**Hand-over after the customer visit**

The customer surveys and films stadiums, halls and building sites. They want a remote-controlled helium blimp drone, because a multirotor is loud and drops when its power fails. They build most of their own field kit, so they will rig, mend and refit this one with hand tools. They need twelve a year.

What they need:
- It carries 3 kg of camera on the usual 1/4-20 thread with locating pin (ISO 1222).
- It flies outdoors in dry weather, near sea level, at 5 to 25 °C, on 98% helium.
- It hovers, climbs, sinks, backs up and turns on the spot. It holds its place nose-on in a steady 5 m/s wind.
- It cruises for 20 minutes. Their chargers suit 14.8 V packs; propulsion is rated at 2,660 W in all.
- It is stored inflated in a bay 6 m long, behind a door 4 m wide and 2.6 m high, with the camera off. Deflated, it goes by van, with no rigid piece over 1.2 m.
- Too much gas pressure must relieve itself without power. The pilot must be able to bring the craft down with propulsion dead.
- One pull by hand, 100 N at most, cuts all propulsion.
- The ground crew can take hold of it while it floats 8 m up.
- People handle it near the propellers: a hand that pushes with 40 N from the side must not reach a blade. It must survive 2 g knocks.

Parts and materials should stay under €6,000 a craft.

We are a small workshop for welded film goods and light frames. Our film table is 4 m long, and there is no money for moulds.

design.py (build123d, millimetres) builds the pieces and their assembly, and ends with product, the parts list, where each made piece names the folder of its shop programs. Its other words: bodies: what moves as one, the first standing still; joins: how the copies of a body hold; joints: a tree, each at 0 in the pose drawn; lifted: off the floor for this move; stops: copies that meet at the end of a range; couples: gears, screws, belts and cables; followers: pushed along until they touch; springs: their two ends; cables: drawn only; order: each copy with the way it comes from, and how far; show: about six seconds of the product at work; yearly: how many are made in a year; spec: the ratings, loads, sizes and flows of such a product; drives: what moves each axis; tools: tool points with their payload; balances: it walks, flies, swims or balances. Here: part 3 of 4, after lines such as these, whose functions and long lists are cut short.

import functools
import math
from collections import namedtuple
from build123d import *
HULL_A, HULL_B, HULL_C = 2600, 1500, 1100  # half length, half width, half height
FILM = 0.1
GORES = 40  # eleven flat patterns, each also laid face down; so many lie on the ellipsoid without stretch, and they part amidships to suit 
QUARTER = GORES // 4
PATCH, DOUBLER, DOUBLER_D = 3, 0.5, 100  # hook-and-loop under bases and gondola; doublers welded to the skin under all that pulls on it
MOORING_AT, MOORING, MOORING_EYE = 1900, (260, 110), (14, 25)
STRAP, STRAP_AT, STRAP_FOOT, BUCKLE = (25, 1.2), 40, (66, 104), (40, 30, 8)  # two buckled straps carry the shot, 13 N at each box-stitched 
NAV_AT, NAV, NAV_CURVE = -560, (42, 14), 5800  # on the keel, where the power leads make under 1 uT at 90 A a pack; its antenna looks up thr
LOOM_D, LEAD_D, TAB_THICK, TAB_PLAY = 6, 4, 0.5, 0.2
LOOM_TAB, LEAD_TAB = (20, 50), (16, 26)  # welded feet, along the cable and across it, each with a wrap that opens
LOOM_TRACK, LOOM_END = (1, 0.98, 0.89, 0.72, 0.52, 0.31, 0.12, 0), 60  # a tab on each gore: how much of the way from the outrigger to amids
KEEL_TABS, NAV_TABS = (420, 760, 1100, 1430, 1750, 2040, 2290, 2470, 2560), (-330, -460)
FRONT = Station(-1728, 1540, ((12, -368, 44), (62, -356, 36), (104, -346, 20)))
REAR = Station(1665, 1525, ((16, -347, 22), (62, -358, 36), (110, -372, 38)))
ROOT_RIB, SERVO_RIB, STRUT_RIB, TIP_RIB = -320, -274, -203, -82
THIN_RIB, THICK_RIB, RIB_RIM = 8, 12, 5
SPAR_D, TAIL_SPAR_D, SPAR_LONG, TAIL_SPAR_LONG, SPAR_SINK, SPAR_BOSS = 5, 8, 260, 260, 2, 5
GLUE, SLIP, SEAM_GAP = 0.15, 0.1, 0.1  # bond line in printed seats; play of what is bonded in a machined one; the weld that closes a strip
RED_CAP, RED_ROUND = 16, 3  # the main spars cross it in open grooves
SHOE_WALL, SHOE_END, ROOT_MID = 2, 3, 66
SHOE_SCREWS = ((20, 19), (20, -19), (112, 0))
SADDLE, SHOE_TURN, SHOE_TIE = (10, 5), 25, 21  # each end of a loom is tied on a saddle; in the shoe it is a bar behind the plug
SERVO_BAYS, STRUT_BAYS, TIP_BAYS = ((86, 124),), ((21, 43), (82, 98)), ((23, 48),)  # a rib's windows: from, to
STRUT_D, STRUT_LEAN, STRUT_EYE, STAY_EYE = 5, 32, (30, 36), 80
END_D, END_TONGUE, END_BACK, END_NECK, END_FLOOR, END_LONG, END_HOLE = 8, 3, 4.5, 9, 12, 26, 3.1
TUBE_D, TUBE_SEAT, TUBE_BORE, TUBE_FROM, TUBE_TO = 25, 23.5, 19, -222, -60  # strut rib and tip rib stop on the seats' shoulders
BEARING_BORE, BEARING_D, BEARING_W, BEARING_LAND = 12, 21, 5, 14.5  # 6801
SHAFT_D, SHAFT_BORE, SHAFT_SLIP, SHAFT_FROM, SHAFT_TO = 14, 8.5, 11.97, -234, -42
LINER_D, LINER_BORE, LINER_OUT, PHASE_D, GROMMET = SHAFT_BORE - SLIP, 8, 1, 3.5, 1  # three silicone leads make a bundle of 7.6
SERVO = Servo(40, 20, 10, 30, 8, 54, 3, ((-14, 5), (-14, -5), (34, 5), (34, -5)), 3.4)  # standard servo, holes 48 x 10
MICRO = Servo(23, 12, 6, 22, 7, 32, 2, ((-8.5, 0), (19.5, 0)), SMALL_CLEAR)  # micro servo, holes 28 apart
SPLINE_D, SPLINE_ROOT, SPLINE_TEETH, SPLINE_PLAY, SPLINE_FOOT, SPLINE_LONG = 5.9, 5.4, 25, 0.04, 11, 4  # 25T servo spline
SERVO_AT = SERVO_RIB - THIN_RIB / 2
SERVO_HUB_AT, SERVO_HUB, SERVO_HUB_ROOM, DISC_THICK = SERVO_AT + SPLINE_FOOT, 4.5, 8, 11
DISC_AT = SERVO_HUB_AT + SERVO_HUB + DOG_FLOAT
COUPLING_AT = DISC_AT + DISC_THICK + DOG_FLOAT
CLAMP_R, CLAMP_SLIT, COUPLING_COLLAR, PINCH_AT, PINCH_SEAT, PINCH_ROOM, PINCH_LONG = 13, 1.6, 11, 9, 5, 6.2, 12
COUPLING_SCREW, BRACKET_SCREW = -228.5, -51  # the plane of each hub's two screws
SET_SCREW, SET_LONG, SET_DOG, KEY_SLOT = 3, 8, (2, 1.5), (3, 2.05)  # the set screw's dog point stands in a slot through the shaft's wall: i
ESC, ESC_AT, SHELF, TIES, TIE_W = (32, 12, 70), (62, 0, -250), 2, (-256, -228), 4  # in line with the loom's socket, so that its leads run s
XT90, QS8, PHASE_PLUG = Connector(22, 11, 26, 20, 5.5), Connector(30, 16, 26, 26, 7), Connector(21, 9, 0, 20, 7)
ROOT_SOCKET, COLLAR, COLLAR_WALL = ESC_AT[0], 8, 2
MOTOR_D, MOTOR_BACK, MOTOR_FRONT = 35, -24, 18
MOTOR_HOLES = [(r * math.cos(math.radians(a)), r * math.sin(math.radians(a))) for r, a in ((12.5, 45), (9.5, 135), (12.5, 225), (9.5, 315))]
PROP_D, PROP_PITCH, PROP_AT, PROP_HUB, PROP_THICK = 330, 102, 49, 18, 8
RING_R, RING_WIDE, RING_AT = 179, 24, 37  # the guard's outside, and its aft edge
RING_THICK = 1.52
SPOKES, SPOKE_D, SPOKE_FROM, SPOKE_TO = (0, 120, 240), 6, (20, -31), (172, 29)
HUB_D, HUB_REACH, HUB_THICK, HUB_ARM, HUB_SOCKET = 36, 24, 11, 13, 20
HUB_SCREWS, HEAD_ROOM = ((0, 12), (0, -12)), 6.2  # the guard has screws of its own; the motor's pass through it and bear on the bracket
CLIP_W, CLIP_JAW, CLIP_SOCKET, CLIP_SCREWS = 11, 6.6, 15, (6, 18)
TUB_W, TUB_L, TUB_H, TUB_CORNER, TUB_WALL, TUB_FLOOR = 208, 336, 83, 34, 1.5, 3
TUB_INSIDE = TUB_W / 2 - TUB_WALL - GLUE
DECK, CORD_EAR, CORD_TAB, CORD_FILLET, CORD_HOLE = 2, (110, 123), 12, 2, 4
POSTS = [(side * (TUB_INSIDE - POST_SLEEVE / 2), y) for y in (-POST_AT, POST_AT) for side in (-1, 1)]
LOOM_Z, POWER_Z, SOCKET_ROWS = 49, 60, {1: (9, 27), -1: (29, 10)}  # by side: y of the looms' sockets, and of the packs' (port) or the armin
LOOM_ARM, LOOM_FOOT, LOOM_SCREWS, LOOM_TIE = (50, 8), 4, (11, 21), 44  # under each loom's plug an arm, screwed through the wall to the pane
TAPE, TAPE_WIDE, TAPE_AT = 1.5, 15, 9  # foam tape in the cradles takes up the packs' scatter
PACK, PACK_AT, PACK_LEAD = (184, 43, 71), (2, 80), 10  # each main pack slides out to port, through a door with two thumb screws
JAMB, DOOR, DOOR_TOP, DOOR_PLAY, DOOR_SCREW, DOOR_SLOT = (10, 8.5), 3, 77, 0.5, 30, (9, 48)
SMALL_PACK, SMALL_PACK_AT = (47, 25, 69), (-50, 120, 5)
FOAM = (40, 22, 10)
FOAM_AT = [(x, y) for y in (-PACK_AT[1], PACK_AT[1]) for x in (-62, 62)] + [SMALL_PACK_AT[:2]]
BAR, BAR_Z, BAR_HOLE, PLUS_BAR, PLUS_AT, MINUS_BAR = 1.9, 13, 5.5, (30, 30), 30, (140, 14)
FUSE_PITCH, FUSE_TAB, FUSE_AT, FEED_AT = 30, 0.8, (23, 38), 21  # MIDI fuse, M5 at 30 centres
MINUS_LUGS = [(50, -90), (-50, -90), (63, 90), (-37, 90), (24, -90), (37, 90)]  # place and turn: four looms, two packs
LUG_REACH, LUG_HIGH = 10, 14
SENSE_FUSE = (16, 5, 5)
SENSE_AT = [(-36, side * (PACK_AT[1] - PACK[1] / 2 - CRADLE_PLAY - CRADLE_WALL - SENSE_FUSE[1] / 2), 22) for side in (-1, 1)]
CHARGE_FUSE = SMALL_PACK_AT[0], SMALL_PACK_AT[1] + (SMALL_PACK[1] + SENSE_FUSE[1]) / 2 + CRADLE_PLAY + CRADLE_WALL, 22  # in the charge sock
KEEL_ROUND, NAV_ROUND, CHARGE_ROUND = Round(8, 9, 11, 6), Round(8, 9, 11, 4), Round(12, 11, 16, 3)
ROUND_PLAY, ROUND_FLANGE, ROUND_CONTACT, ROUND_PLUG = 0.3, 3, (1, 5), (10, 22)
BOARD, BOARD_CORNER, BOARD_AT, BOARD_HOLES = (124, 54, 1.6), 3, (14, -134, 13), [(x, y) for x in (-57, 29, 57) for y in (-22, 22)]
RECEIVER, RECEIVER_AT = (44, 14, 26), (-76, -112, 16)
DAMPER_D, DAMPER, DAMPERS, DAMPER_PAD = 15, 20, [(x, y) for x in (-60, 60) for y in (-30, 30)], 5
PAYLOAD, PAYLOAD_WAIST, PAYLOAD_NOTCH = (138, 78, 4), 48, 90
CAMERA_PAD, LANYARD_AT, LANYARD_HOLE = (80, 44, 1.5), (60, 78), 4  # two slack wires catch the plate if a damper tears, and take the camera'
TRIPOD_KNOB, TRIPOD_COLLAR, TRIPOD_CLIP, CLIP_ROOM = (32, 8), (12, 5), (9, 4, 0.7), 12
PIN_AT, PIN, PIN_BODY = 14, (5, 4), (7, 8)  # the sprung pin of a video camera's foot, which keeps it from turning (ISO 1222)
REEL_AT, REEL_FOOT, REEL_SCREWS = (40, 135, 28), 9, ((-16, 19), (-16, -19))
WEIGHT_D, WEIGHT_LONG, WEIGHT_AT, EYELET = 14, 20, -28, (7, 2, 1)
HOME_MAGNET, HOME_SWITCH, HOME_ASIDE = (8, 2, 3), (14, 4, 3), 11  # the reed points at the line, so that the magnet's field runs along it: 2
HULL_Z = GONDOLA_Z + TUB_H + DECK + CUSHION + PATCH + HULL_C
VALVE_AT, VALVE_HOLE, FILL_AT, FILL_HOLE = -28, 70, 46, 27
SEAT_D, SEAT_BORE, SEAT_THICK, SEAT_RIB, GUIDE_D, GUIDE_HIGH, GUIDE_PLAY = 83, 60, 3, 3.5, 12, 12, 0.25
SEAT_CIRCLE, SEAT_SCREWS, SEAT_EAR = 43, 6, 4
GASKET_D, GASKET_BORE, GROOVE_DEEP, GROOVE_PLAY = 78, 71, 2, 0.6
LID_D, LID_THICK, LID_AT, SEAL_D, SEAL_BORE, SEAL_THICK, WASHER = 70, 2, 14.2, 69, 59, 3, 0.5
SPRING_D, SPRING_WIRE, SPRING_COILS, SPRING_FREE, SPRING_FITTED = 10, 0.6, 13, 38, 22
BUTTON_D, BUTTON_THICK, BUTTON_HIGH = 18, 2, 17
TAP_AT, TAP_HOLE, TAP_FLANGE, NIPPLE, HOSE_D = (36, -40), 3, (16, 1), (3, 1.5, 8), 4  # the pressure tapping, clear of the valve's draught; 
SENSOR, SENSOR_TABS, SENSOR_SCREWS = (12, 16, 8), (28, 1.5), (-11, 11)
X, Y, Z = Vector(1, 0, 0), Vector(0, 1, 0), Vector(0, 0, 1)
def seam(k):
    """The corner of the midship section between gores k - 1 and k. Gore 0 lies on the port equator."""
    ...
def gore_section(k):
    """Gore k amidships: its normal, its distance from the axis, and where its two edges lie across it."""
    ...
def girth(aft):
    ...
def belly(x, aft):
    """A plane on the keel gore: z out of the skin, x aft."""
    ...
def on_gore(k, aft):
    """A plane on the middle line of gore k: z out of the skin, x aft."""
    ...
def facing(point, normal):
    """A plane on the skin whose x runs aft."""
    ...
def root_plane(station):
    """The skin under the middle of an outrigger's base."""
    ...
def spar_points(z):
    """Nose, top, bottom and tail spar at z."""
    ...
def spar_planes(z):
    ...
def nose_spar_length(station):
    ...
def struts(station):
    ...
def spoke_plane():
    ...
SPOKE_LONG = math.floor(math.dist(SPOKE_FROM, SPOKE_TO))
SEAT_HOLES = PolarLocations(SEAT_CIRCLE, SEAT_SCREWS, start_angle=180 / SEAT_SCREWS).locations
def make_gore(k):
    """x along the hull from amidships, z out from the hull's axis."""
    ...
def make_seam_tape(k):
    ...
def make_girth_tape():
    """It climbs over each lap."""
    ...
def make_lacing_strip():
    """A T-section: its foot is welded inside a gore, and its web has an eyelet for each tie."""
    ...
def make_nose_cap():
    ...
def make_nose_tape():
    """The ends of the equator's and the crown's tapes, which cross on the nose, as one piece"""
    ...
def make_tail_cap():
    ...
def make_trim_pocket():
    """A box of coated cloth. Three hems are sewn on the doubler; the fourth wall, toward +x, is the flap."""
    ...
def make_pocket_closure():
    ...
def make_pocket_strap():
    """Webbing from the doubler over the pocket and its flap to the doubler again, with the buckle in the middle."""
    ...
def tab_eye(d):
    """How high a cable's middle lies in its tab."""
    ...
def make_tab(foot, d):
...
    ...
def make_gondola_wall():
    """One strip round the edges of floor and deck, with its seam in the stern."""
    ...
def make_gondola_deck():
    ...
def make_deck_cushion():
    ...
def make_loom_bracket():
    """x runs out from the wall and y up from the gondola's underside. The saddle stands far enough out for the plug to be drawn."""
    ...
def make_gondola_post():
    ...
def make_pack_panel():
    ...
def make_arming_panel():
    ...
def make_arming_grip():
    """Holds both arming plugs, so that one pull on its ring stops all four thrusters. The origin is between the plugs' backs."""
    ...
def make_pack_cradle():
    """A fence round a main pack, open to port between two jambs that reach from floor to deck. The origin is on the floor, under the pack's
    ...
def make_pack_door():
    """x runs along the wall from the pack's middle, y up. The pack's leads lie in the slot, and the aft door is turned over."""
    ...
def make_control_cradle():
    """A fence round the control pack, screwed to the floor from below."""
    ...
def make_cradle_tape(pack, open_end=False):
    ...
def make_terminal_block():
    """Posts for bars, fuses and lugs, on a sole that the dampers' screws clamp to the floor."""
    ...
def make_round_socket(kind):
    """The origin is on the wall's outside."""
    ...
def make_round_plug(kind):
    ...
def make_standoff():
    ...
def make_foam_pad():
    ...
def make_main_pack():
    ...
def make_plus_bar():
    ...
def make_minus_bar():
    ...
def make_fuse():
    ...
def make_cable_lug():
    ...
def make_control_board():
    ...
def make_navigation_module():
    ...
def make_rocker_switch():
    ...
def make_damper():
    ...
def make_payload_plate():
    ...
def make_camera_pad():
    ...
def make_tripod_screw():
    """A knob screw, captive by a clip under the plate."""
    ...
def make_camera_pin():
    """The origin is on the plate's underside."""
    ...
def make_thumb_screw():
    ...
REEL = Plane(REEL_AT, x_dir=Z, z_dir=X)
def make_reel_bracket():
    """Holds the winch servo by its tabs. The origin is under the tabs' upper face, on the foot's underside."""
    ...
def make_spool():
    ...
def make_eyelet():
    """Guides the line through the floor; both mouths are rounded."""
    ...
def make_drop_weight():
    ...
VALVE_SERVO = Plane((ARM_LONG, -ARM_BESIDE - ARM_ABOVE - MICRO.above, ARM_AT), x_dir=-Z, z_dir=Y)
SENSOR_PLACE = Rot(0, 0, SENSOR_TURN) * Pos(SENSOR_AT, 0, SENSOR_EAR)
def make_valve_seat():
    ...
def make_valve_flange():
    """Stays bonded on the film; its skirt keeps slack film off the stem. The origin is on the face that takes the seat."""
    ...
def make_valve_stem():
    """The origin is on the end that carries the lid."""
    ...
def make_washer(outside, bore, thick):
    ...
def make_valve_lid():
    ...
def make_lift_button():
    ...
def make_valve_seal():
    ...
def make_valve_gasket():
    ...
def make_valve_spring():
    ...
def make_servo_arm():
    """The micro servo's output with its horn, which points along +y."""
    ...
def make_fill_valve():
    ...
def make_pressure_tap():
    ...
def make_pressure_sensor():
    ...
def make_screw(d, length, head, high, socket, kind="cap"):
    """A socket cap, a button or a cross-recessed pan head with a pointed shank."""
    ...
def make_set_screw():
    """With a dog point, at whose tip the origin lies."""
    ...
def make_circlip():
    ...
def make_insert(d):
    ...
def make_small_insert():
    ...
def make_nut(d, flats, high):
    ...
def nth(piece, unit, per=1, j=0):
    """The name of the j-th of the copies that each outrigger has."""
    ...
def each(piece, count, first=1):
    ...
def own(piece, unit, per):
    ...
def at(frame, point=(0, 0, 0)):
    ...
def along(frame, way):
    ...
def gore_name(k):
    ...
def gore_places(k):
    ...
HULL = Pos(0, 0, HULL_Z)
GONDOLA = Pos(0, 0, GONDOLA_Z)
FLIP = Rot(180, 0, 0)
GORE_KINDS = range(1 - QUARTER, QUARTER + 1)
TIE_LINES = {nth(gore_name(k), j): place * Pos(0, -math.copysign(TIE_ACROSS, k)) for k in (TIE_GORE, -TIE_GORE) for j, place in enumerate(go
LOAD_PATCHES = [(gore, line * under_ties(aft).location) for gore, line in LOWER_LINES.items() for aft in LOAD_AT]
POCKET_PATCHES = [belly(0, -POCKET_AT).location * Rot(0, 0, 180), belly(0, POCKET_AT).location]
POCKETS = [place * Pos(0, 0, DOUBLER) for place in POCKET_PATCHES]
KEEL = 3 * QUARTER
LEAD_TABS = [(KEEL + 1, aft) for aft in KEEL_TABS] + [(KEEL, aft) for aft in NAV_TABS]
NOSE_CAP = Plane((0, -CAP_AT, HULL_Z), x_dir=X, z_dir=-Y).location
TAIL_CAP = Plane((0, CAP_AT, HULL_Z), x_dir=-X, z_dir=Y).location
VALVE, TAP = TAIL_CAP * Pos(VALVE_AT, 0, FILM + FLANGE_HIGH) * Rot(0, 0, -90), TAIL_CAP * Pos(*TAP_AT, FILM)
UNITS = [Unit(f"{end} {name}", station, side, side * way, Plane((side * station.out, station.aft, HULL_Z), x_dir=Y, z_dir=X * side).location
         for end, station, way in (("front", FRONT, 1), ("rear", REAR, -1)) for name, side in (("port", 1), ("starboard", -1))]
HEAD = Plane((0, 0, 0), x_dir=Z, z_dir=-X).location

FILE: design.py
SERVO_PLACE = Pos(0, 0, SERVO_AT)
ROOT_PLUG = Plane((ROOT_SOCKET, 0, SHOE_AT), x_dir=X, z_dir=-Z)
ESC_ENDS = ESC_AT[2] - ESC[2] / 2, ESC_AT[2] + ESC[2] / 2
DOORS = [Plane((TUB_INSIDE, PACK_ROWS[0], 0), x_dir=Y, z_dir=X), Plane((TUB_INSIDE + DOOR, PACK_ROWS[1], 0), x_dir=-Y, z_dir=-X)]
DOOR_SCREWS = [Plane((TUB_INSIDE, y, DOOR_SCREW), z_dir=X) for _, y in JAMBS]
DOOR_PADS = [Plane((TUB_INSIDE, y, DOOR_SLOT[1] - FOAM[0] / 2 - 2), x_dir=Z, z_dir=-X) for y in PACK_ROWS]
GRIP = ARMING_SOCKETS[0].offset(QS8.plug).location * Pos(0, -SOCKET_ROWS[-1][1])
LUGS = ([Pos(x, y, BAR_Z) * Rot(0, 0, 0 if x > 0 else 180) for x, y in FUSE_POSTS] + [Pos(x, 0, BAR_Z + BAR) * Rot(0, 0, turn) for x, turn in MINUS_LUGS]
        + [Pos(0, y, BAR_Z + BAR) * Rot(0, 0, 180) for y in (-FEED_AT, FEED_AT)])
PLATE = GONDOLA * Pos(0, 0, -DAMPER - PAYLOAD[2])
HOME_AT = Vector(FAIRLEAD[0] + HOME_ASIDE, FAIRLEAD[1], TUB_FLOOR + HOME_SWITCH[2] / 2)
LOOM_BRACKETS = [GONDOLA * Plane((plane.z_dir.X * TUB_W / 2, plane.origin.Y, 0), x_dir=plane.z_dir, z_dir=plane.z_dir.cross(Z)).location for plane in LOOM_SOCKETS]


def gores(k, make=make_gore):
    piece = make(k)
    return [place * piece for place in gore_places(k)]


def on_units(piece, *places, units=UNITS):
    """Copies at these places on each outrigger; a place may be a function of the unit that gives several."""
    return [unit.frame * spot * piece for unit in units for place in places or [Pos()] for spot in (place(unit) if callable(place) else [place])]


def axis_at(point, way):
    return Plane(point, z_dir=way).location


def strut_tubes(*which):
    return lambda unit: [axis_at((s.foot + s.eye - s.way * s.length) / 2, s.way) for s in (struts(unit.station)[i] for i in which)]


def strut_ends(unit):
    return [Plane(point, x_dir=pin.cross(way), z_dir=way).location for s in struts(unit.station) for point, pin, way in ((s.eye, s.pin, -s.way), (s.foot, s.pad.y_dir, s.way))]


def rib_screws(unit):
    return [axis_at(s.eye + s.pin * END_TONGUE / 2, s.pin) for s in struts(unit.station)]


def pad_pins(side):
    """On the pin of each foot pad, at one face of the strut's tongue."""
    return lambda unit: [axis_at(s.foot + s.pad.y_dir * side * END_TONGUE / 2, s.pad.y_dir) for s in struts(unit.station)]


def key_screw(z):
    return axis_at((0, BEARING_BORE / 2 - SET_DOG[1], z), Y)


def pinch_screw(side, z):
    return axis_at((side * PINCH_AT, PINCH_SEAT, z), Y)


def shoe_tie(unit):
    return [Plane((ROOT_SOCKET, -SHOE_TIE * unit.side, SHOE_AT + SHOE_SADDLE), x_dir=-X, z_dir=Y).location]

@functools.cache
def loom_tabs(i):
    """Each tab of a loom, from the outrigger down: its gore, and a plane on the skin whose x runs along the loom."""
    unit = UNITS[i]
    root, end = unit.station.aft + ROOT_SOCKET, math.copysign(LOOM_END, unit.station.aft)
    under = [-k if unit.side > 0 else GORES // 2 + k for k in range(1, len(LOOM_TRACK) + 1)]
    planes = [on_gore(k, end + (root - end) * left) for k, left in zip(under, LOOM_TRACK)]
    points = [at(unit.frame, root_plane(unit.station).origin), *[plane.origin for plane in planes], LOOM_BRACKETS[i].position]
    ways = [(c - b).normalized() + (b - a).normalized() for a, b, c in zip(points, points[1:], points[2:])]
    return [(k, Plane(plane.origin, x_dir=way - plane.z_dir * way.dot(plane.z_dir), z_dir=plane.z_dir)) for k, plane, way in zip(under, planes, ways)]


def around_guard(place):
    return [HEAD * Rot(0, 0, angle) * place for angle in SPOKES]


if __name__ == "__main__":
    tapping, small_tapping = make_screw(2.9, 9.5, 5.5, 2.4, 3, "pan"), make_screw(2.2, 6.5, 4.2, 1.8, 2.2, "pan")
    m3_button, m3_washer, m4_button = make_screw(3, 6, 5.7, 1.65, 2, "button"), make_washer(7, 3.2, WASHER), make_screw(4, 10, 7.6, 2.2, 2.5, "button")
    m5_button, m4_short, m3_insert, m5_insert, thumb_screw = make_screw(5, 10, 9.5, 2.75, 3, "button"), make_screw(4, 8, 7.6, 2.2, 2.5, "button"), make_small_insert(), make_insert(5), make_thumb_screw()
    servo_case, servo_output, socket, plug, power_socket, power_plug = make_servo_case(), make_servo_output(), make_socket(), make_plug(), make_socket(QS8), make_plug(QS8)
    strip, load_patch, pocket, closure, loop = make_lacing_strip(), make_load_patch(), make_trim_pocket(), make_pocket_closure(), make_mooring_loop()
    post, cradle, tape, door, pack, foam, damper, standoff = make_gondola_post(), make_pack_cradle(), make_cradle_tape(PACK, True), make_pack_door(), make_main_pack(), make_foam_pad(), make_damper(), make_standoff()
    plus_bar, fuse, sense_fuse, lug, round_nut = make_plus_bar(), make_fuse(), make_block(SENSE_FUSE, 1), make_cable_lug(), make_nut(KEEL_ROUND.thread, 13, 4)
    pocket_patch, strap, loom_tab, lead_tab = make_pocket_patch(), make_pocket_strap(), make_tab(LOOM_TAB, LOOM_D), make_tab(LEAD_TAB, LEAD_D)
    loom_bracket, loom_tie, long_tapping, set_screw = make_loom_bracket(), make_loom_tie(), make_screw(2.9, 13, 5.5, 2.4, 3, "pan"), make_set_screw()
    stator, rotor, spinner, right, left = make_motor_stator(), make_motor_rotor(), make_spinner(), [u for u in UNITS if u.hand > 0], [u for u in UNITS if u.hand < 0]
    bearings, spars, front, rear = (Pos(0, 0, TUBE_FROM), Pos(0, 0, TUBE_TO - BEARING_W)), spar_planes(SHOE_AT + 2), UNITS[:2], UNITS[2:]
    nose_spar, spline_top, reel = Pos(spar_points(TUBE_TO - RED_ROUND)[0]) * FLIP, Pos(0, 0, SPLINE_FOOT + SPLINE_LONG), GONDOLA * REEL.location
    assembly = Compound(children=[
        *gores(0),  # Side gore
        *gores(1),  # Left gore 1
        *gores(2),  # Left gore 2
        *gores(3),  # Left gore 3
        *gores(4),  # Left gore 4
        *gores(5),  # Left gore 5
        *gores(6),  # Left gore 6
        *gores(7),  # Left gore 7
        *gores(8),  # Left gore 8
        *gores(9),  # Left gore 9
        *gores(QUARTER),  # Keel gore
        *gores(-1),  # Right gore 1
        *gores(-2),  # Right gore 2
        *gores(-3),  # Right gore 3
        *gores(-4),  # Right gore 4
        *gores(-5),  # Right gore 5
        *gores(-6),  # Right gore 6
        *gores(-7),  # Right gore 7
        *gores(-8),  # Right gore 8
        *gores(-9),  # Right gore 9
        NOSE_CAP * make_nose_cap(),  # Nose cap-1
        TAIL_CAP * make_tail_cap(),  # Tail cap-1
        *gores(0, make_seam_tape),  # Equator tape
        *gores(QUARTER, make_seam_tape),  # Crown tape
        NOSE_CAP * Pos(0, 0, FILM) * make_nose_tape(),  # Nose tape-1
        HULL * make_girth_tape(),  # Girth tape-1
        *[line * strip for line in TIE_LINES.values()],  # Lacing strip
        *[place * load_patch for _, place in LOAD_PATCHES],  # Load patch
        *[place * pocket_patch for place in POCKET_PATCHES],  # Pocket patch
        *[place * pocket for place in POCKETS],  # Trim pocket
        *[place * closure for place in POCKETS],  # Pocket closure
        *[place * Pos(0, y) * strap for place in POCKETS for y in (-STRAP_AT, STRAP_AT)],  # Pocket strap
        *[belly(0, y).location * loop for y in (-MOORING_AT, MOORING_AT)],  # Mooring loop
        *on_units(make_root_patch(), lambda u: [root_plane(u.station).location]),  # Root patch
        *on_units(make_pad_patch(), lambda u: [facing(s.pad.origin, s.pad.z_dir).location for s in struts(u.station)]),  # Pad patch
        belly(0, 0).location * make_belly_patch(),  # Belly patch-1
        belly(0, NAV_AT).location * make_module_patch(),  # Module patch-1
        belly(0, NAV_AT).offset(PATCH).location * make_navigation_module(),  # Navigation module-1
        *[plane.location * loom_tab for i in range(len(UNITS)) for _, plane in loom_tabs(i)],  # Loom tab
        *[on_gore(k, aft).location * lead_tab for k, aft in LEAD_TABS],  # Lead tab

        *on_units(make_base_plate(), lambda u: [root_plane(u.station).offset(PATCH).location]),  # Base plate
        *on_units(make_front_shoe(), Pos(0, 0, SHOE_AT), units=front),  # Front shoe
        *on_units(make_rear_shoe(), Pos(0, 0, SHOE_AT), units=rear),  # Rear shoe
        *on_units(tapping, *[Pos(x, y, SHOE_AT - SHOE_END) * FLIP for x, y in SHOE_SCREWS]),  # Shoe screw
        *on_units(make_root_rib(), Pos(0, 0, ROOT_RIB)),  # Root rib
        *on_units(make_servo_rib(), Pos(0, 0, SERVO_RIB)),  # Servo rib
        *on_units(make_strut_rib(), Pos(0, 0, STRUT_RIB)),  # Strut rib
        *on_units(make_tip_rib(), Pos(0, 0, TIP_RIB)),  # Tip rib
        *on_units(make_tip_cap(), Pos(0, 0, RED_AT)),  # Tip cap
        *on_units(make_carbon_tube(SPAR_D, nose_spar_length(FRONT)), nose_spar, units=front),  # Front nose spar
        *on_units(make_carbon_tube(SPAR_D, nose_spar_length(REAR)), nose_spar, units=rear),  # Rear nose spar
        *on_units(make_carbon_tube(SPAR_D, SPAR_LONG), spars[1].location, spars[2].location),  # Main spar
        *on_units(make_carbon_tube(TAIL_SPAR_D, TAIL_SPAR_LONG), spars[3].location),  # Tail spar
        *on_units(make_carbon_tube(STRUT_D, struts(FRONT)[0].length), strut_tubes(0, 1), units=front),  # Front strut
        *on_units(make_carbon_tube(STRUT_D, struts(REAR)[0].length), strut_tubes(0, 1), units=rear),  # Rear strut
        *on_units(make_carbon_tube(STRUT_D, struts(FRONT)[2].length), strut_tubes(2), units=front),  # Front stay
        *on_units(make_carbon_tube(STRUT_D, struts(REAR)[2].length), strut_tubes(2), units=rear),  # Rear stay
        *on_units(make_strut_end(), strut_ends),  # Strut end
        *on_units(tapping, rib_screws),  # Strut screw
        *on_units(make_foot_pad(), lambda u: [s.pad.offset(DOUBLER).location for s in struts(u.station)]),  # Foot pad
        *on_units(m3_insert, pad_pins(-1)),  # Pad insert
        *on_units(make_screw(3, 8, 5.7, 1.65, 2, "button"), pad_pins(1)),  # Pad screw

        *on_units(make_bearing_tube(), Pos(0, 0, TUBE_FROM)),  # Bearing tube
        *on_units(make_washer(BEARING_D, 15, BEARING_W), *bearings),  # Bearing outer ring
        *on_units(make_washer(14.9, BEARING_BORE, BEARING_W), *bearings),  # Bearing inner ring
        *on_units(make_tilt_shaft(), Pos(0, 0, SHAFT_FROM)),  # Tilt shaft
        *on_units(make_coupling(), Pos(0, 0, COUPLING_AT)),  # Coupling
        *on_units(make_coupling_disc(), Pos(0, 0, DISC_AT)),  # Coupling disc
        *on_units(make_servo_hub(), Pos(0, 0, SERVO_HUB_AT)),  # Servo hub
        *on_units(make_wire_liner(), Pos(0, 0, SHAFT_FROM)),  # Wire liner
        *on_units(make_grommet(), Pos(0, 0, COUPLING_AT)),  # Grommet
        *on_units(set_screw, key_screw(COUPLING_SCREW)),  # Coupling set screw
        *on_units(make_screw(3, PINCH_LONG, 5.5, 3, 2.5), pinch_screw(1, COUPLING_SCREW), pinch_screw(-1, BRACKET_SCREW)),  # Pinch screw
        *on_units(servo_case, SERVO_PLACE),  # Tilt servo
        *on_units(servo_output, SERVO_PLACE),  # Tilt servo output
        *on_units(tapping, *[SERVO_PLACE * Pos(x, y, -SERVO.tab) * FLIP for x, y in SERVO.holes]),  # Servo screw
        *[reel * Pos(x, y, 0) * tapping for x, y in SERVO.holes],  # Servo screw
        *on_units(m3_washer, SERVO_PLACE * spline_top),  # Spline washer
        reel * spline_top * m3_washer,  # Spline washer-5
        *on_units(m3_button, SERVO_PLACE * spline_top * Pos(0, 0, WASHER)),  # Spline screw
        reel * spline_top * Pos(0, 0, WASHER) * m3_button,  # Spline screw-5
        *on_units(make_speed_controller(), Pos(ESC_AT)),  # Speed controller
        *on_units(make_plug(PHASE_PLUG), Pos(ESC_AT[0], 0, ESC_ENDS[1])),  # Phase plug
        *on_units(make_cable_tie(), *[Pos(ESC_AT[0], -SHELF / 2, z) for z in TIES]),  # Cable tie
        *on_units(socket, ROOT_PLUG.location),  # Loom socket
        *[GONDOLA * plane.location * socket for plane in LOOM_SOCKETS],  # Loom socket
        *on_units(plug, ROOT_PLUG.location),  # Loom plug
        *[GONDOLA * plane.location * plug for plane in LOOM_SOCKETS],  # Loom plug
        *[place * loom_bracket for place in LOOM_BRACKETS],  # Loom bracket
        *[place * axis_at((LOOM_FOOT, z, 0), X) * long_tapping for place in LOOM_BRACKETS for z in LOOM_SCREWS],  # Loom screw
        *on_units(loom_tie, shoe_tie),  # Loom tie
        *[place * Pos(LOOM_TIE, LOOM_Z - LOOM_D / 2) * Rot(0, 90, 0) * loom_tie for place in LOOM_BRACKETS],  # Loom tie

        *on_units(make_motor_bracket()),  # Motor bracket
        *on_units(set_screw, key_screw(BRACKET_SCREW)),  # Bracket set screw
        *on_units(make_circlip(), Pos(0, 0, SHAFT_FROM + GROOVE_AT)),  # Circlip
        *on_units(stator, HEAD, units=right),  # Right motor stator
        *on_units(stator, HEAD, units=left),  # Left motor stator
        *on_units(rotor, HEAD, units=right),  # Right motor rotor
        *on_units(rotor, HEAD, units=left),  # Left motor rotor
        *on_units(make_screw(3, 10, 5.5, 3, 2.5), *[HEAD * Pos(x, y, HUB_AT) * FLIP for x, y in MOTOR_HOLES]),  # Motor screw
        *on_units(make_right_propeller(), HEAD * Pos(0, 0, PROP_AT), units=right),  # Right propeller
        *on_units(make_left_propeller(), HEAD * Pos(0, 0, PROP_AT), units=left),  # Left propeller
        *on_units(spinner, HEAD * Pos(0, 0, PROP_SEAT + PROP_THICK), units=right),  # Right spinner
        *on_units(spinner, HEAD * Pos(0, 0, PROP_SEAT + PROP_THICK), units=left),  # Left spinner
        *on_units(make_spoke_hub(), HEAD),  # Spoke hub
        *on_units(m3_washer, *[HEAD * Pos(x, y, HUB_AT - HUB_THICK) * FLIP for x, y in HUB_SCREWS]),  # Hub washer
        *on_units(make_screw(3, 16, 5.7, 1.65, 2, "button"), *[HEAD * Pos(x, y, HUB_AT - HUB_THICK - WASHER) * FLIP for x, y in HUB_SCREWS]),  # Hub screw
        *on_units(make_carbon_tube(SPOKE_D, SPOKE_LONG), *around_guard(spoke_plane().location)),  # Spoke
        *on_units(make_ring_clip(), *around_guard(Pos(RING_R, 0, RING_AT))),  # Ring clip
        *on_units(make_guard_ring(), HEAD * Pos(0, 0, RING_AT)),  # Guard ring
        *on_units(small_tapping, *[p for z in CLIP_SCREWS for p in around_guard(axis_at((RING_R - RING_THICK, 0, RING_AT + z), -X))]),  # Clip screw

        GONDOLA * make_gondola_floor(),  # Gondola floor-1
        GONDOLA * make_gondola_wall(),  # Gondola wall-1
        GONDOLA * Pos(0, 0, TUB_H) * make_gondola_deck(),  # Gondola deck-1
        GONDOLA * Pos(0, 0, TUB_H + DECK) * make_deck_cushion(),  # Deck cushion-1
        *[GONDOLA * Pos(x, y, TUB_FLOOR) * post for x, y in POSTS],  # Gondola post
        *[GONDOLA * Pos(x, y, TUB_H + DECK) * m4_button for x, y in POSTS],  # Post screw
        *[GONDOLA * Pos(x, y) * FLIP * m4_button for x, y in POSTS],  # Post screw
        GONDOLA * make_pack_panel(),  # Pack panel-1
        GONDOLA * make_arming_panel(),  # Arming panel-1
        GONDOLA * KEEL_SOCKET.location * make_round_socket(KEEL_ROUND),  # Keel socket-1
        GONDOLA * KEEL_SOCKET.offset(ROUND_FLANGE).location * make_round_plug(KEEL_ROUND),  # Keel plug-1
        GONDOLA * NAV_SOCKET.location * make_round_socket(NAV_ROUND),  # Navigation socket-1
        GONDOLA * NAV_SOCKET.offset(ROUND_FLANGE).location * make_round_plug(NAV_ROUND),  # Navigation plug-1
        *[GONDOLA * plane.offset(-TUB_WALL).location * FLIP * round_nut for plane in (KEEL_SOCKET, NAV_SOCKET)],  # Socket nut
        GONDOLA * CHARGE_SOCKET.location * make_round_socket(CHARGE_ROUND),  # Charge socket-1
        GONDOLA * CHARGE_SOCKET.offset(-TUB_WALL).location * FLIP * make_nut(CHARGE_ROUND.thread, 18, 6),  # Charge nut-1
        GONDOLA * Pos(CHARGE_FUSE) * sense_fuse,  # Charge fuse-1
        *[GONDOLA * Pos(0, y, TUB_FLOOR) * cradle for y in PACK_ROWS],  # Pack cradle
        GONDOLA * Pos(*SMALL_PACK_AT[:2], TUB_FLOOR) * make_control_cradle(),  # Control cradle-1
        *[GONDOLA * Pos(PACK_AT[0], y, TAPE_AT) * tape for y in PACK_ROWS],  # Pack tape
        GONDOLA * Pos(*SMALL_PACK_AT[:2], TAPE_AT) * make_cradle_tape(SMALL_PACK),  # Control tape-1
        *[GONDOLA * Pos(x, y) * FLIP * tapping for x, y in FLOOR_SCREWS],  # Floor screw
        GONDOLA * Pos(0, 0, TUB_FLOOR) * make_terminal_block(),  # Terminal block-1
        *[GONDOLA * Pos(x, y, TUB_H - FOAM[2]) * foam for x, y in FOAM_AT],  # Foam pad
        *[GONDOLA * plane.location * foam for plane in DOOR_PADS],  # Foam pad
        *[GONDOLA * Pos(PACK_AT[0], y, TUB_FLOOR) * pack for y in PACK_ROWS],  # Main pack
        *[GONDOLA * plane.location * door for plane in DOORS],  # Pack door
        *[GONDOLA * plane.location * m3_insert for plane in DOOR_SCREWS],  # Door insert
        *[GONDOLA * plane.offset(DOOR).location * thumb_screw for plane in DOOR_SCREWS],  # Thumb screw
        *[GONDOLA * plane.location * power_socket for plane in PACK_SOCKETS],  # Pack socket
        *[GONDOLA * plane.location * power_plug for plane in PACK_SOCKETS],  # Pack plug
        GONDOLA * Pos(SMALL_PACK_AT) * Pos(0, 0, SMALL_PACK[2] / 2) * make_block(SMALL_PACK),  # Control pack-1
        *[GONDOLA * plane.location * power_socket for plane in ARMING_SOCKETS],  # Arming socket
        *[GONDOLA * plane.location * power_plug for plane in ARMING_SOCKETS],  # Arming plug
        GONDOLA * GRIP * make_arming_grip(),  # Arming grip-1
        *[GONDOLA * Rot(0, 0, turn) * Pos(0, PLUS_AT, BAR_Z) * plus_bar for turn in (180, 0)],  # Plus bar
        GONDOLA * Pos(0, 0, BAR_Z) * make_minus_bar(),  # Minus bar-1
        *[GONDOLA * Pos(x, y, BAR_Z + BAR) * fuse for x, y in FUSES],  # Fuse
        *[GONDOLA * Pos(point) * sense_fuse for point in SENSE_AT],  # Sense fuse
        *[GONDOLA * place * lug for place in LUGS],  # Cable lug
        *[GONDOLA * Pos(point) * m5_insert for point in TERMINALS],  # Terminal insert
        *[GONDOLA * Pos(x, y, z + BAR + (FUSE_TAB if abs(y) == FUSE_AT[1] else BAR)) * m5_button for x, y, z in TERMINALS],  # Terminal screw
        GONDOLA * Pos(BOARD_AT) * make_control_board(),  # Control board-1
        *[GONDOLA * Pos(x, y, TUB_FLOOR) * standoff for x, y in STANDOFFS],  # Standoff
        *[GONDOLA * Pos(x, y, BOARD_AT[2] + BOARD[2]) * m3_button for x, y in STANDOFFS],  # Board screw
        *[GONDOLA * Pos(x, y) * FLIP * m3_button for x, y in STANDOFFS],  # Board screw
        GONDOLA * Pos(RECEIVER_AT) * make_block(RECEIVER, 1),  # Receiver-1
        GONDOLA * SWITCH_PLANE.location * make_rocker_switch(),  # Control switch-1
        *[GONDOLA * Pos(x, y, -DAMPER) * damper for x, y in DAMPERS],  # Damper
        *[GONDOLA * Pos(x, y, DAMPER_PAD) * m4_button for x, y in DAMPERS],  # Damper screw
        PLATE * make_payload_plate(),  # Payload plate-1
        *[PLATE * Pos(x, y) * FLIP * m4_short for x, y in DAMPERS],  # Plate screw
        PLATE * Pos(0, 0, PAYLOAD[2]) * make_tripod_screw(),  # Tripod screw-1
        PLATE * Pos(0, 0, -SLIP - TRIPOD_CLIP[2]) * make_washer(*TRIPOD_CLIP),  # Tripod clip-1
        PLATE * Pos(0, 0, -CAMERA_PAD[2]) * make_camera_pad(),  # Camera pad-1
        PLATE * Pos(PIN_AT, 0) * make_camera_pin(),  # Camera pin-1
        GONDOLA * Pos(*REEL_AT[:2], TUB_FLOOR) * make_reel_bracket(),  # Reel bracket-1
        reel * servo_case,  # Winch servo-1
        reel * servo_output,  # Winch servo output-1
        reel * Pos(0, 0, SPLINE_FOOT) * make_spool(),  # Spool-1
        GONDOLA * Pos(FAIRLEAD) * make_eyelet(),  # Line eyelet-1
        GONDOLA * Pos(HOME_AT) * make_block(HOME_SWITCH, 0.5),  # Home switch-1
        GONDOLA * Pos(*FAIRLEAD, WEIGHT_AT) * make_drop_weight(),  # Drop weight-1
        GONDOLA * Pos(*FAIRLEAD, WEIGHT_AT + WEIGHT_LONG) * make_washer(*HOME_MAGNET),  # Home magnet-1

        VALVE * make_valve_seat(),  # Valve seat-1
        VALVE * make_valve_flange(),  # Valve flange-1
        VALVE * Pos(0, 0, -GROOVE_DEEP) * make_valve_gasket(),  # Valve gasket-1
        *[VALVE * place * Pos(0, 0, SEAT_THICK) * tapping for place in SEAT_HOLES],  # Seat screw
        VALVE * Pos(0, 0, LID_AT - WASHER) * FLIP * make_valve_stem(),  # Valve stem-1
        VALVE * Pos(0, 0, LID_AT - WASHER) * m3_washer,  # Sealing washer-1
        VALVE * Pos(0, 0, LID_AT) * make_valve_lid(),  # Valve lid-1
        VALVE * Pos(0, 0, LID_AT - SEAL_THICK) * make_valve_seal(),  # Valve seal-1
        VALVE * Pos(0, 0, LID_AT + LID_THICK) * make_lift_button(),  # Lift button-1
        VALVE * Pos(0, 0, LID_AT + LID_THICK + BUTTON_HIGH) * make_screw(3, 25, 5.7, 1.65, 2, "button"),  # Lid screw-1
        VALVE * Pos(0, 0, -SPRING_FITTED) * make_valve_spring(),  # Valve spring-1
        VALVE * VALVE_SERVO.location * make_servo_case(MICRO),  # Valve servo-1
        VALVE * VALVE_SERVO.location * make_servo_arm(),  # Valve servo arm-1
        *[VALVE * VALVE_SERVO.location * Pos(x, y) * small_tapping for x, y in MICRO.holes],  # Valve servo screw
        TAIL_CAP * Pos(FILL_AT, 0, FILM) * make_fill_valve(),  # Fill valve-1
        TAP * make_pressure_tap(),  # Pressure tap-1
        VALVE * SENSOR_PLACE * make_pressure_sensor(),  # Pressure sensor-1
        *[VALVE * SENSOR_PLACE * Pos(0, y, SENSOR_TABS[1]) * small_tapping for y in SENSOR_SCREWS],  # Sensor screw
    ])


# ======== The product

def put(copies, way=None, travel=30, frame=Pos()):
    step = {"put": [copies] if isinstance(copies, str) else copies}
    return step if way is None else {**step, "from": along(frame, way), "travel": travel}


def group(name, *steps):
    return {"group": name, "steps": list(steps)}

def gore_at(aft, index):
    """The name of the gore at that place round the girth, in the aft or the forward half."""
    places = {1: lambda k: k, 2: lambda k: k + GORES // 2} if aft else {3: lambda k: -k, 4: lambda k: GORES // 2 - k}
    return next(f"{gore_name(k)}-{copy}" for copy, place in places.items() for k in GORE_KINDS if (place(k) - index) % GORES == 0)


def ended(i):
    """Shoe, nose spar and strut tubes, which differ between front and rear."""
    end, pair = UNITS[i].name.split()[0].title(), i % 2
    return nth(f"{end} shoe", pair), nth(f"{end} nose spar", pair), own(f"{end} strut", pair, 2) + [nth(f"{end} stay", pair)]


def turning(piece, i):
    """Propeller, spinner and motor go by the way they turn when they pull forward."""
    return nth(f"{'Right' if UNITS[i].hand > 0 else 'Left'} {piece}", i // 2)


def head_copies(i):
    single = ("Tilt shaft", "Wire liner", "Coupling", "Coupling disc", "Servo hub", "Grommet", "Coupling set screw", "Tilt servo output", "Spline washer", "Spline screw", "Motor bracket", "Bracket set screw", "Circlip", "Spoke hub", "Guard ring")
    return [nth(p, i) for p in single] + [turning("motor stator", i)] + [c for p, n in (("Bearing inner ring", 2), ("Pinch screw", 2), ("Motor screw", 4), ("Hub washer", 2), ("Hub screw", 2), ("Spoke", 3), ("Ring clip", 3), ("Clip screw", 6)) for c in own(p, i, n)]


def outrigger_joins(i):
    one, (shoe, nose, tubes), unit = functools.partial(nth, unit=i), ended(i), UNITS[i]
    ribs = [one(f"{rib} rib") for rib in ("Root", "Servo", "Strut", "Tip")]
    gore = lambda k: gore_at(unit.station.aft > 0, k + (0 if unit.side > 0 else GORES // 2))
    bonded = [(rib, spar) for rib in ribs for spar in (nose, *own("Main spar", i, 2), one("Tail spar"))]
    bonded += [(one("Bearing tube"), p) for p in (*ribs[2:], one("Tip cap"))] + [(shoe, one("Base plate")), (ribs[0], one("Loom socket"))] + [(one("Tip cap"), spar) for spar in own("Main spar", i, 2)]
    bonded += [(one("Wire liner"), one("Tilt shaft")), (one("Grommet"), one("Coupling"))]
    bonded += [(one("Base plate"), one("Root patch"))]  # by hook-and-loop, which the four lacings keep from peeling
    welded = [(one("Root patch"), gore(0))] + [(tab, gore_at(unit.station.aft > 0, k)) for tab, (k, _) in zip(own("Loom tab", i, len(LOOM_TRACK)), loom_tabs(i))]
    clamped = [(one(hub), one("Tilt shaft")) for hub in ("Coupling", "Motor bracket")]
    pressed = [(ring, one("Bearing tube")) for ring in own("Bearing outer ring", i, 2)] + [(ring, one("Tilt shaft")) for ring in own("Bearing inner ring", i, 2)]
    pressed += [(one("Phase plug"), one("Speed controller"))]  # held by its sprung contacts, and pulled by hand
    for j, k in enumerate((2, -2, 0)):
        patch, pad, spoke = (nth(piece, i, 3, j) for piece in ("Pad patch", "Foot pad", "Spoke"))
        bonded += [(patch, pad), (spoke, one("Spoke hub")), (spoke, nth("Ring clip", i, 3, j))] + [(tubes[j], end) for end in own("Strut end", 3 * i + j, 2)]
        welded += [(patch, gore(k))]
        pressed += [(nth("Pad insert", i, 3, j), pad)]
    tied = [(tie, p) for tie in own("Cable tie", i, 2) for p in (one("Speed controller"), ribs[1])] + [(one("Loom tie"), shoe), (nth("Loom tie", len(UNITS) + i), one("Loom bracket"))]
    return [[*pair, how] for pairs, how in ((bonded, "glue"), (welded, "weld"), (pressed, "press"), (clamped, "clamp"), (tied, "tie")) for pair in pairs]


def outrigger_order(i):
    one, (shoe, nose, tubes), unit = functools.partial(nth, unit=i), ended(i), UNITS[i]
    go, name = functools.partial(put, frame=unit.frame), unit.name
    swing = lambda copy, *moves: {"put": [copy], "path": [along(unit.frame, move) for move in moves]}
    bearing = lambda j: [nth("Bearing inner ring", i, 2, j), nth("Bearing outer ring", i, 2, j)]
    spokes = [along(p, Z) for p in around_guard(spoke_plane().location)]
    steps = [
        put(one("Bearing tube")),
        group(f"shaft {name}", put(one("Tilt shaft")), go(one("Wire liner"), Z, 210), go(bearing(1), Z)), go(f"@shaft {name}", Z, 200), go(bearing(0), -Z),
        go(one("Strut rib"), -Z, 50), go(one("Tip rib"), Z, 60), go(one("Tip cap"), Z, 40), go(nose, -Z, 200),
        go(one("Servo rib"), -Z, 220), go(one("Root rib"), -Z, 170),
        *[go(spar, -plane.z_dir, TAIL_SPAR_LONG + 10) for spar, plane in zip((*own("Main spar", i, 2), one("Tail spar")), spar_planes(0)[1:])],
        group(f"coupling {name}", put(one("Coupling")), go(one("Grommet"), -Z, 20)), swing(f"@coupling {name}", Z * -14, Y * 60),
        go(one("Coupling set screw"), Y), go(nth("Pinch screw", i, 2), Y), go(one("Coupling disc"), -Z, 90),
        group(f"servo {name}", put([one("Tilt servo"), one("Tilt servo output")]), go(one("Servo hub"), Z), go(one("Spline washer"), Z), go(one("Spline screw"), Z)),
        go(f"@servo {name}", -Z, 90), go(own("Servo screw", i, 4), -Z, 60),
        go(one("Speed controller"), Y, 50), {"put": own("Cable tie", i, 2), "in_place": "tied"}, go(one("Phase plug"), Z),
        go([one("Loom socket"), one("Loom plug")], -Z, 40),
        group(f"shoe {name}", put(shoe), go(one("Base plate"), -root_plane(unit.station).z_dir)), go(f"@shoe {name}", -Z, 130), go(own("Shoe screw", i, 3), -Z, 120),
        group(f"guard {name}", put(one("Spoke hub")), *[go(spoke, way) for spoke, way in zip(own("Spoke", i, 3), spokes)], *[go(clip, way) for clip, way in zip(own("Ring clip", i, 3), spokes)], go(one("Guard ring"), -X, 40),
              *[go([nth("Clip screw", i, 6, j), nth("Clip screw", i, 6, j + 3)], along(p, -X), 15) for j, p in enumerate(around_guard(Pos()))]),
        go(one("Motor bracket"), Z), go(one("Bracket set screw"), Y, 15), go(nth("Pinch screw", i, 2, 1), Y, 20), {"put": [one("Circlip")], "in_place": "opened"},
        swing(f"@guard {name}", X * 5, Z * 260), go(own("Hub washer", i, 2), X), go(own("Hub screw", i, 2), X),
        go([turning("motor stator", i), turning("motor rotor", i)], -X, 100), go(own("Motor screw", i, 4), X), go(turning("propeller", i), -X), go(turning("spinner", i), -X)]
    for j, strut in enumerate(struts(unit.station)):
        (inner, outer), (pad, insert, pad_screw, rib_screw) = own("Strut end", 3 * i + j, 2), (nth(piece, i, 3, j) for piece in ("Foot pad", "Pad insert", "Pad screw", "Strut screw"))
        steps += [group(f"strut {j + 1} {name}", put(pad), go(insert, strut.pad.y_dir, 10), go(outer, strut.pad.z_dir), go(pad_screw, strut.pad.y_dir, 15), go(tubes[j], strut.way), go(inner, strut.way)),
                  go(f"@strut {j + 1} {name}", strut.pin, 20), go(rib_screw, strut.pin, 15)]
    patches = [go(one("Root patch"), Z)] + [go(patch, Z) for patch in own("Pad patch", i, 3)]
    patches += [put(tab, plane.z_dir) for tab, (_, plane) in zip(own("Loom tab", i, len(LOOM_TRACK)), loom_tabs(i))]
    return [*patches, group(f"outrigger {name}", *steps), go(f"@outrigger {name}", Z, 200)]


def gore_steps(aft, j):
    """A gore that takes ties comes with its lacing strip."""
    gore, normal = gore_at(aft, j), gore_section(j)[0]
    if gore not in TIE_LINES:
        return [put(gore, normal, 50)]
    return [group(f"laced {gore}", put(gore), put(nth("Lacing strip", list(TIE_LINES).index(gore)), -normal)), put(f"@laced {gore}", normal, 50)]


TAPES = {nth(tape, j): (nth(gore_name(k), j), place) for tape, k in (("Equator tape", 0), ("Crown tape", QUARTER)) for j, place in enumerate(gore_places(k))}
ENVELOPE_JOINS = (  # ultrasonic lap seams
    [[gore_at(aft, j), other, "weld"] for aft, cap in enumerate(("Nose cap-1", "Tail cap-1")) for j in range(GORES) for other in (gore_at(aft, j + 1), "Girth tape-1", cap)]
    + [[tape, gore, "weld"] for tape, (gore, _) in TAPES.items()] + [["Nose tape-1", "Nose cap-1", "weld"]]
    + [[nth("Lacing strip", j), gore, "weld"] for j, gore in enumerate(TIE_LINES)] + [[nth("Load patch", j), gore, "weld"] for j, (gore, _) in enumerate(LOAD_PATCHES)]
    + [[nth(piece, aft), gore_at(aft, KEEL), "weld"] for piece in ("Pocket patch", "Mooring loop") for aft in (0, 1)] + [["Belly patch-1", gore_at(aft, KEEL), "weld"] for aft in (0, 1)]
    + [[nth("Lead tab", j), gore_at(aft > 0, k), "weld"] for j, (k, aft) in enumerate(LEAD_TABS)] + [["Module patch-1", gore_at(0, KEEL), "weld"], ["Pressure tap-1", "Tail cap-1", "weld"]])
POCKET_JOINS = [[piece, nth("Pocket patch", j), "sew"] for j in (0, 1) for piece in (nth("Trim pocket", j), nth("Pocket closure", j), *own("Pocket strap", j, 2))]
SOCKETS = {"Pack panel-1": ["Loom socket-5", "Loom socket-7", *each("Pack socket", 2)], "Arming panel-1": ["Loom socket-6", "Loom socket-8", *each("Arming socket", 2)]}
GONDOLA_JOINS = (
    [["Belly patch-1", "Deck cushion-1", "glue"], ["Module patch-1", "Navigation module-1", "glue"]]  # by hook-and-loop; it keeps the gondola from sliding while the cords carry it
    + [[pad, "Gondola deck-1", "glue"] for pad in ("Deck cushion-1", *each("Foam pad", len(FOAM_AT)))] + [[nth("Foam pad", len(FOAM_AT) + j), nth("Pack door", j), "glue"] for j in (0, 1)]
    + [[part, "Gondola floor-1", "glue"] for part in ("Gondola wall-1", "Line eyelet-1", "Home switch-1", "Receiver-1")] + [["Charge fuse-1", "Control cradle-1", "glue"]]
    + [[part, panel, "glue"] for panel, sockets in SOCKETS.items() for part in (*sockets, "Gondola wall-1")] + [[plug, "Arming grip-1", "glue"] for plug in each("Arming plug", 2)]
    + [[nth("Sense fuse", j), nth("Pack cradle", j), "glue"] for j in (0, 1)] + [["Control switch-1", "Gondola wall-1", "snap"], ["Home magnet-1", "Drop weight-1", "glue"]]
    + [[f"{kind} tape-{j}", f"{kind} cradle-{j}", "glue"] for kind, j in (("Pack", 1), ("Pack", 2), ("Control", 1))]
    + [[part, "Payload plate-1", "glue"] for part in ("Camera pad-1", "Camera pin-1")]
    + [[insert, "Terminal block-1", "press"] for insert in each("Terminal insert", len(TERMINALS))]  # the inserts' knurls are melted in
    + [[nth("Door insert", j), nth("Pack cradle", j // 2), "press"] for j in range(len(JAMBS))])
VALVE_JOINS = [["Valve flange-1", "Tail cap-1", "glue"], ["Fill valve-1", "Tail cap-1", "glue"], ["Valve seal-1", "Valve lid-1", "glue"]]

ENVELOPE_ORDER = [
    put(gore_at(0, 1)), *[step for first in (1, 0) for aft in (0, 1) for j in range(first, GORES, 2) if (aft, j) != (0, 1) for step in gore_steps(aft, j)],
    {"put": ["Girth tape-1"], "in_place": "wound"}, *[put(tape, Z, 20, place) for tape, (_, place) in TAPES.items()],
    put("Nose cap-1", -Y), put("Nose tape-1", -Y), group("tail", put("Tail cap-1"), put("Valve flange-1", Y), put(["Fill valve-1", "Pressure tap-1"], Y)), put("@tail", Y),
    put([*each("Load patch", len(LOAD_PATCHES)), *each("Mooring loop", 2), "Belly patch-1", "Module patch-1", *each("Lead tab", len(LEAD_TABS))], -Z), put("Navigation module-1", -Z),
    *[step for j in (0, 1) for step in (group(f"pocket {j + 1}", put(nth("Pocket patch", j)), put(nth("Pocket closure", j), -Z), put(nth("Trim pocket", j), -Z), put(own("Pocket strap", j, 2), -Z, 50)), put(f"@pocket {j + 1}", -Z))],
    group("valve", put("Valve seat-1"), put("Valve spring-1", -Y), put("Valve stem-1", -Y, 40), put("Sealing washer-1", Y), group("lid", put("Valve lid-1"), put("Valve seal-1", -Y)), put("@lid", Y),
          put(["Valve servo-1", "Valve servo arm-1"], Y, 30, VALVE), put(each("Valve servo screw", 2), Y, 20, VALVE), put("Lift button-1", Y), put("Lid screw-1", Y),
          put("Pressure sensor-1", Y), put(each("Sensor screw", 2), Y)),
    put("Valve gasket-1", Y), put("@valve", Y), put(each("Seat screw", SEAT_SCREWS), Y)]
GONDOLA_ORDER = [
    group("gondola", put("Gondola floor-1"), put(["Line eyelet-1", "Home switch-1"], Z),
          group("terminals", put("Terminal block-1"), put(each("Terminal insert", len(TERMINALS)), Z)), put("@terminals", Z), put(each("Damper", 4), -Z), put(each("Damper screw", 4), Z),
          put(["Minus bar-1", *each("Plus bar", 2)], Z), put(each("Cable lug", len(LUGS)), Z), put(each("Fuse", 4), Z), put(each("Terminal screw", len(TERMINALS)), Z),
          group("reel", put("Reel bracket-1"), put(["Winch servo-1", "Winch servo output-1"], X, 40), put(each("Servo screw", 4, 17), X), put("Spool-1", X), put("Spline washer-5", X), put("Spline screw-5", X)),
          put("@reel", Z), put([*each("Pack cradle", 2), "Control cradle-1", *each("Standoff", len(STANDOFFS)), *each("Gondola post", 4), "Receiver-1"], Z),
          put([*each("Floor screw", len(FLOOR_SCREWS)), *own("Board screw", 1, len(STANDOFFS)), *each("Post screw", 4, 5)], -Z), put(each("Door insert", len(JAMBS)), X),
          put("Control board-1", Z), put(each("Board screw", len(STANDOFFS)), Z), put([*each("Sense fuse", 2), "Charge fuse-1", *each("Pack tape", 2), "Control tape-1"], Z),
          group("payload plate", put("Payload plate-1"), put(["Camera pin-1"], Z), put("Tripod screw-1", Z), put("Tripod clip-1", -X, 15), put("Camera pad-1", -Z)), put("@payload plate", -Z), put(each("Plate screw", 4), -Z),
          put(["Pack panel-1", "Arming panel-1"], Z, 90), put("Gondola wall-1", Z, 90), put("Control switch-1", -Y), put("Charge socket-1", Y), put("Charge nut-1", -Y, 12),
          *[step for j, (kind, way) in enumerate((("Keel", Y), ("Navigation", -Y))) for step in (put([f"{kind} socket-1", f"{kind} plug-1"], way), put(nth("Socket nut", j), -way, 8))],
          *[put([nth("Loom socket", 4 + j), nth("Loom plug", 4 + j)], plane.z_dir) for j, plane in enumerate(LOOM_SOCKETS)],
          *[put([nth(f"{kind} socket", j), nth(f"{kind} plug", j)], way) for kind, way in (("Pack", X), ("Arming", -X)) for j in (0, 1)], put("Arming grip-1", -X), put("Control pack-1", Z, 90),
          *[put(copies, plane.z_dir, 60) for j, plane in enumerate(LOOM_SOCKETS) for copies in (nth("Loom bracket", j), own("Loom screw", j, 2))],
          group("deck", put("Gondola deck-1"), put(each("Foam pad", len(FOAM_AT)), -Z), put("Deck cushion-1", Z)), put("@deck", Z), put(each("Post screw", 4), Z)),
    put("@gondola", -Z, 20), {"put": each("Loom tie", 2 * len(UNITS)), "in_place": "tied"}, group("weight", put("Drop weight-1"), put("Home magnet-1", Z)), put("@weight", -Z, 20), put(each("Main pack", 2), X, 200),
    *[step for j in (0, 1) for step in (group(f"door {j + 1}", put(nth("Pack door", j)), put(nth("Foam pad", len(FOAM_AT) + j), -X)), put(f"@door {j + 1}", X))], put(each("Thumb screw", len(JAMBS)), X)]


HEADERS = {"J1": (-47, -16), "J2": (-54, -5), "J3": (18, 21), "J4": (-47, 21), "J5": (7, 21), "J6": (-37, 21), "J7": (-55, 9), "J8": (28, 0), "J9": (-5.5, 21), "J10": (-17, 20.5), "J11": (-27, 20.5), "J12": (28, 12), "J13": (42, 21)}  # the board's sockets


def run(body, d, corners, frame=Pos()):
    """A cable's points along straight legs, with a bend of three diameters' radius or more at each corner."""
    corners = [at(frame, c) for c in corners]
    ways = [(b - a).normalized() for a, b in zip(corners, corners[1:])]
    points = [[body, corners[0], ways[0]]]
    for corner, before, after in zip(corners[1:], ways, ways[1:]):
        leg = max(3.1 * d * math.tan(math.radians(before.get_angle(after)) / 2), d)
        points += [[body, corner - before * leg, before], [body, corner + after * leg, after]]
    points.append([body, corners[-1], ways[-1]])
    return [p for p, q in zip(points, [None, *points]) if q is None or (p[1] - q[1]).length > 1]


def lead(d, colour, corners, frame=GONDOLA):
    return {"d": d, "finish": f"{colour} rubber", "through": run("hull", d, corners, frame)}


def on_seam(k, aft, lift):
    """A point above the seam between gores k - 1 and k."""
    edge = seam(k)
    normal = Vector(edge.X * girth(aft) / HULL_B ** 2, aft / HULL_A ** 2, edge.Z * girth(aft) / HULL_C ** 2).normalized()
    return edge * girth(aft) + Vector(0, aft, HULL_Z) + normal * lift


HULL_GREY, TAPE_GREY = "#c8c8cb", "#9a9b9f"
POWER_D, CORE_D, SIGNAL_D, SENSE_D, CONTROL_D, CORD_D = 6.5, 4.5, 2.5, 2, 3, 1.5  # over the insulation; the first two are 10 and 4 mm2


def in_tab(plane, d, way=1):
    return ["hull", plane.offset(tab_eye(d)).origin, plane.x_dir * way]


def loom(i):
    """From the shoe's saddle and lower window, slantwise under the hull from tab to tab, to the gondola's bracket."""
    unit, tabs, back = UNITS[i], [plane for _, plane in loom_tabs(i)], at(ROOT_PLUG.location, (0, 0, XT90.plug))
    points = run("hull", LOOM_D, [back + Vector(0, -down * unit.side, -inboard) for down, inboard in ((0, 0), (0, SHOE_TURN), (2 * SHOE_TIE, SHOE_TURN))], unit.frame)
    for k, (tab, after) in enumerate(zip(tabs, tabs[1:]), 1):
        ridge, chord = on_seam(-k, (tab.origin.Y + after.origin.Y) / 2, LOOM_D), after.origin - tab.origin
        points += [in_tab(tab, LOOM_D), ["hull", Vector(ridge.X * unit.side, ridge.Y, ridge.Z), chord.normalized()]]
    points += [in_tab(tabs[-1], LOOM_D), *run("hull", LOOM_D, [(x, LOOM_Z, 0) for x in (LOOM_ARM[0], 1 + XT90.plug)], LOOM_BRACKETS[i])]
    return {"d": LOOM_D, "finish": f"{HULL_GREY} rubber", "through": points}


def hull_cables():
    """The keel lead, which parts for valve servo and pressure sensor, the sensor's hose, and the navigation module's lead."""
    cable = lambda d, points: {"d": d, "finish": f"{HULL_GREY} rubber", "through": points}
    plugs = [["hull", at(GONDOLA * plane.location, (0, 0, ROUND_FLANGE + ROUND_PLUG[1])), plane.z_dir] for plane in (KEEL_SOCKET, NAV_SOCKET)]
    keel, bow = [in_tab(on_gore(KEEL + 1, aft), LEAD_D) for aft in KEEL_TABS], [in_tab(on_gore(KEEL, aft), LEAD_D, -1) for aft in NAV_TABS]
    servo, sensor, module = at(VALVE * VALVE_SERVO.location, (MICRO.axis, 0, -MICRO.below)), VALVE * SENSOR_PLACE, belly(0, NAV_AT).offset(PATCH + NAV[1] / 2)
    nipples, outlet = [at(TAP, (0, 0, TAP_FLANGE[1] + 2 * NIPPLE[2])), at(sensor, (0, 0, SENSOR[2] + NIPPLE[2]))], at(sensor, (0, -SENSOR[1] / 3, SENSOR[2]))
    return [
        cable(LEAD_D, [plugs[0], *keel]), cable(LEAD_D, [plugs[1], *bow, ["hull", module.origin + module.x_dir * NAV[0] / 2, -module.x_dir]]),
        cable(SIGNAL_D, [keel[-1], *run("hull", SIGNAL_D, [servo + Vector(12, 0, -30), servo + X * 12, servo])]),
        cable(SENSE_D, [keel[-1], *run("hull", SENSE_D, [outlet + Vector(0, 10, -50), outlet + Y * 10, outlet])]),
        {"d": HOSE_D, "finish": "clear silicone hose", "through": run("hull", HOSE_D, [nipples[0], *[(p.X, nipples[1].Y + 4 * HOSE_D, p.Z) for p in nipples], nipples[1]])}]


def outrigger_cables(i):
    frame, head, (inboard, outboard) = UNITS[i].frame, f"head {UNITS[i].name}", ESC_ENDS
    cores = (CORE_D, "red", -XT90.pins, 0), (CORE_D, "black", XT90.pins, 0), (SENSE_D, "white", 0, 3)
    cables = [lead(d, colour, [(ROOT_SOCKET + x, y, SHOE_AT + XT90.socket), (ROOT_SOCKET + x, y, inboard)], frame) for d, colour, x, y in cores]
    beside = ESC_AT[0] - ESC[0] / 2 + 3
    cables.append(lead(SIGNAL_D, "black", [(beside, 0, inboard), (beside, 0, inboard - 15), (SERVO.long - SERVO.axis, 0, inboard - 15)], frame))
    slot, back, window = COUPLING_AT + 4.5, outboard + PHASE_PLUG.plug, sum(STRUT_BAYS[0]) / 2
    for phase in range(3):  # the bow in the outer bay pays out what the quarter turns take
        x, y = (0.6 * PHASE_D * f(math.radians(120 * phase)) for f in (math.cos, math.sin))
        pin = ESC_AT[0] + PHASE_PLUG.pins * (1 - phase)
        bow = run("hull", PHASE_D, [(pin, 0, back), (pin, y, back + 15 + x), (window - x, y, back + 15 + x), (window - x, y, STRUT_RIB - THICK_RIB)], frame)
        core = run(head, PHASE_D, [(18, y, slot + x), (x, y, slot + x), (x, y, SHAFT_TO + 6.5 - 0.6 * x), (20 + x, y, SHAFT_TO + 18 - 0.6 * x), (20 + x, y, -MOTOR_D / 2 + 1)], frame)
        cables.append({"d": PHASE_D, "finish": "black rubber", "through": bow + core})
    return cables + [loom(i)]


def header(name, above=0):
    return Vector(BOARD_AT) + Vector(*HEADERS[name], BOARD[2] + above)


def power_cables():
    """Each pack feeds the two thrusters at its own end."""
    barrels = [at(place, (LUG_REACH, 0, LUG_HIGH)) for place in LUGS]
    pins = lambda plane, kind, depth: [at(plane.location, (side * kind.pins, 0, depth)) for side in (-1, 1)]
    drop = lambda start, out, end: [start, *[start + out] * (abs(start.Y - end.Y) > 2), (end.X, end.Y, start.Z), end]
    cables = []
    for j, plane in enumerate(LOOM_SOCKETS):
        cables += [lead(CORE_D, colour, drop(pin, plane.z_dir * -7, barrels[lug])) for colour, pin, lug in zip(("red", "black"), pins(plane, XT90, -XT90.socket), (j, 4 + j))]
    for j, (socket, arming, row) in enumerate(zip(PACK_SOCKETS, ARMING_SOCKETS, PACK_ROWS)):
        for colour, pin in zip(("black", "red"), pins(socket, QS8, QS8.plug)):
            y = row - math.copysign(PACK_LEAD, row)
            cables.append(lead(POWER_D, colour, [(PACK_AT[0] + PACK[0] / 2, y, pin.Z), (pin.X + 24, y, pin.Z), pin + X * 24, pin]))
        (minus, plus), (loop_in, loop_out) = pins(socket, QS8, -QS8.socket), pins(arming, QS8, -QS8.socket)
        cables += [lead(POWER_D, "black", drop(minus, X * -13, barrels[8 + j])), lead(POWER_D, "red", [plus, plus - X * 20, loop_in + X * 20, loop_in]), lead(POWER_D, "red", drop(loop_out, X * 13, barrels[10 + j]))]
    return cables
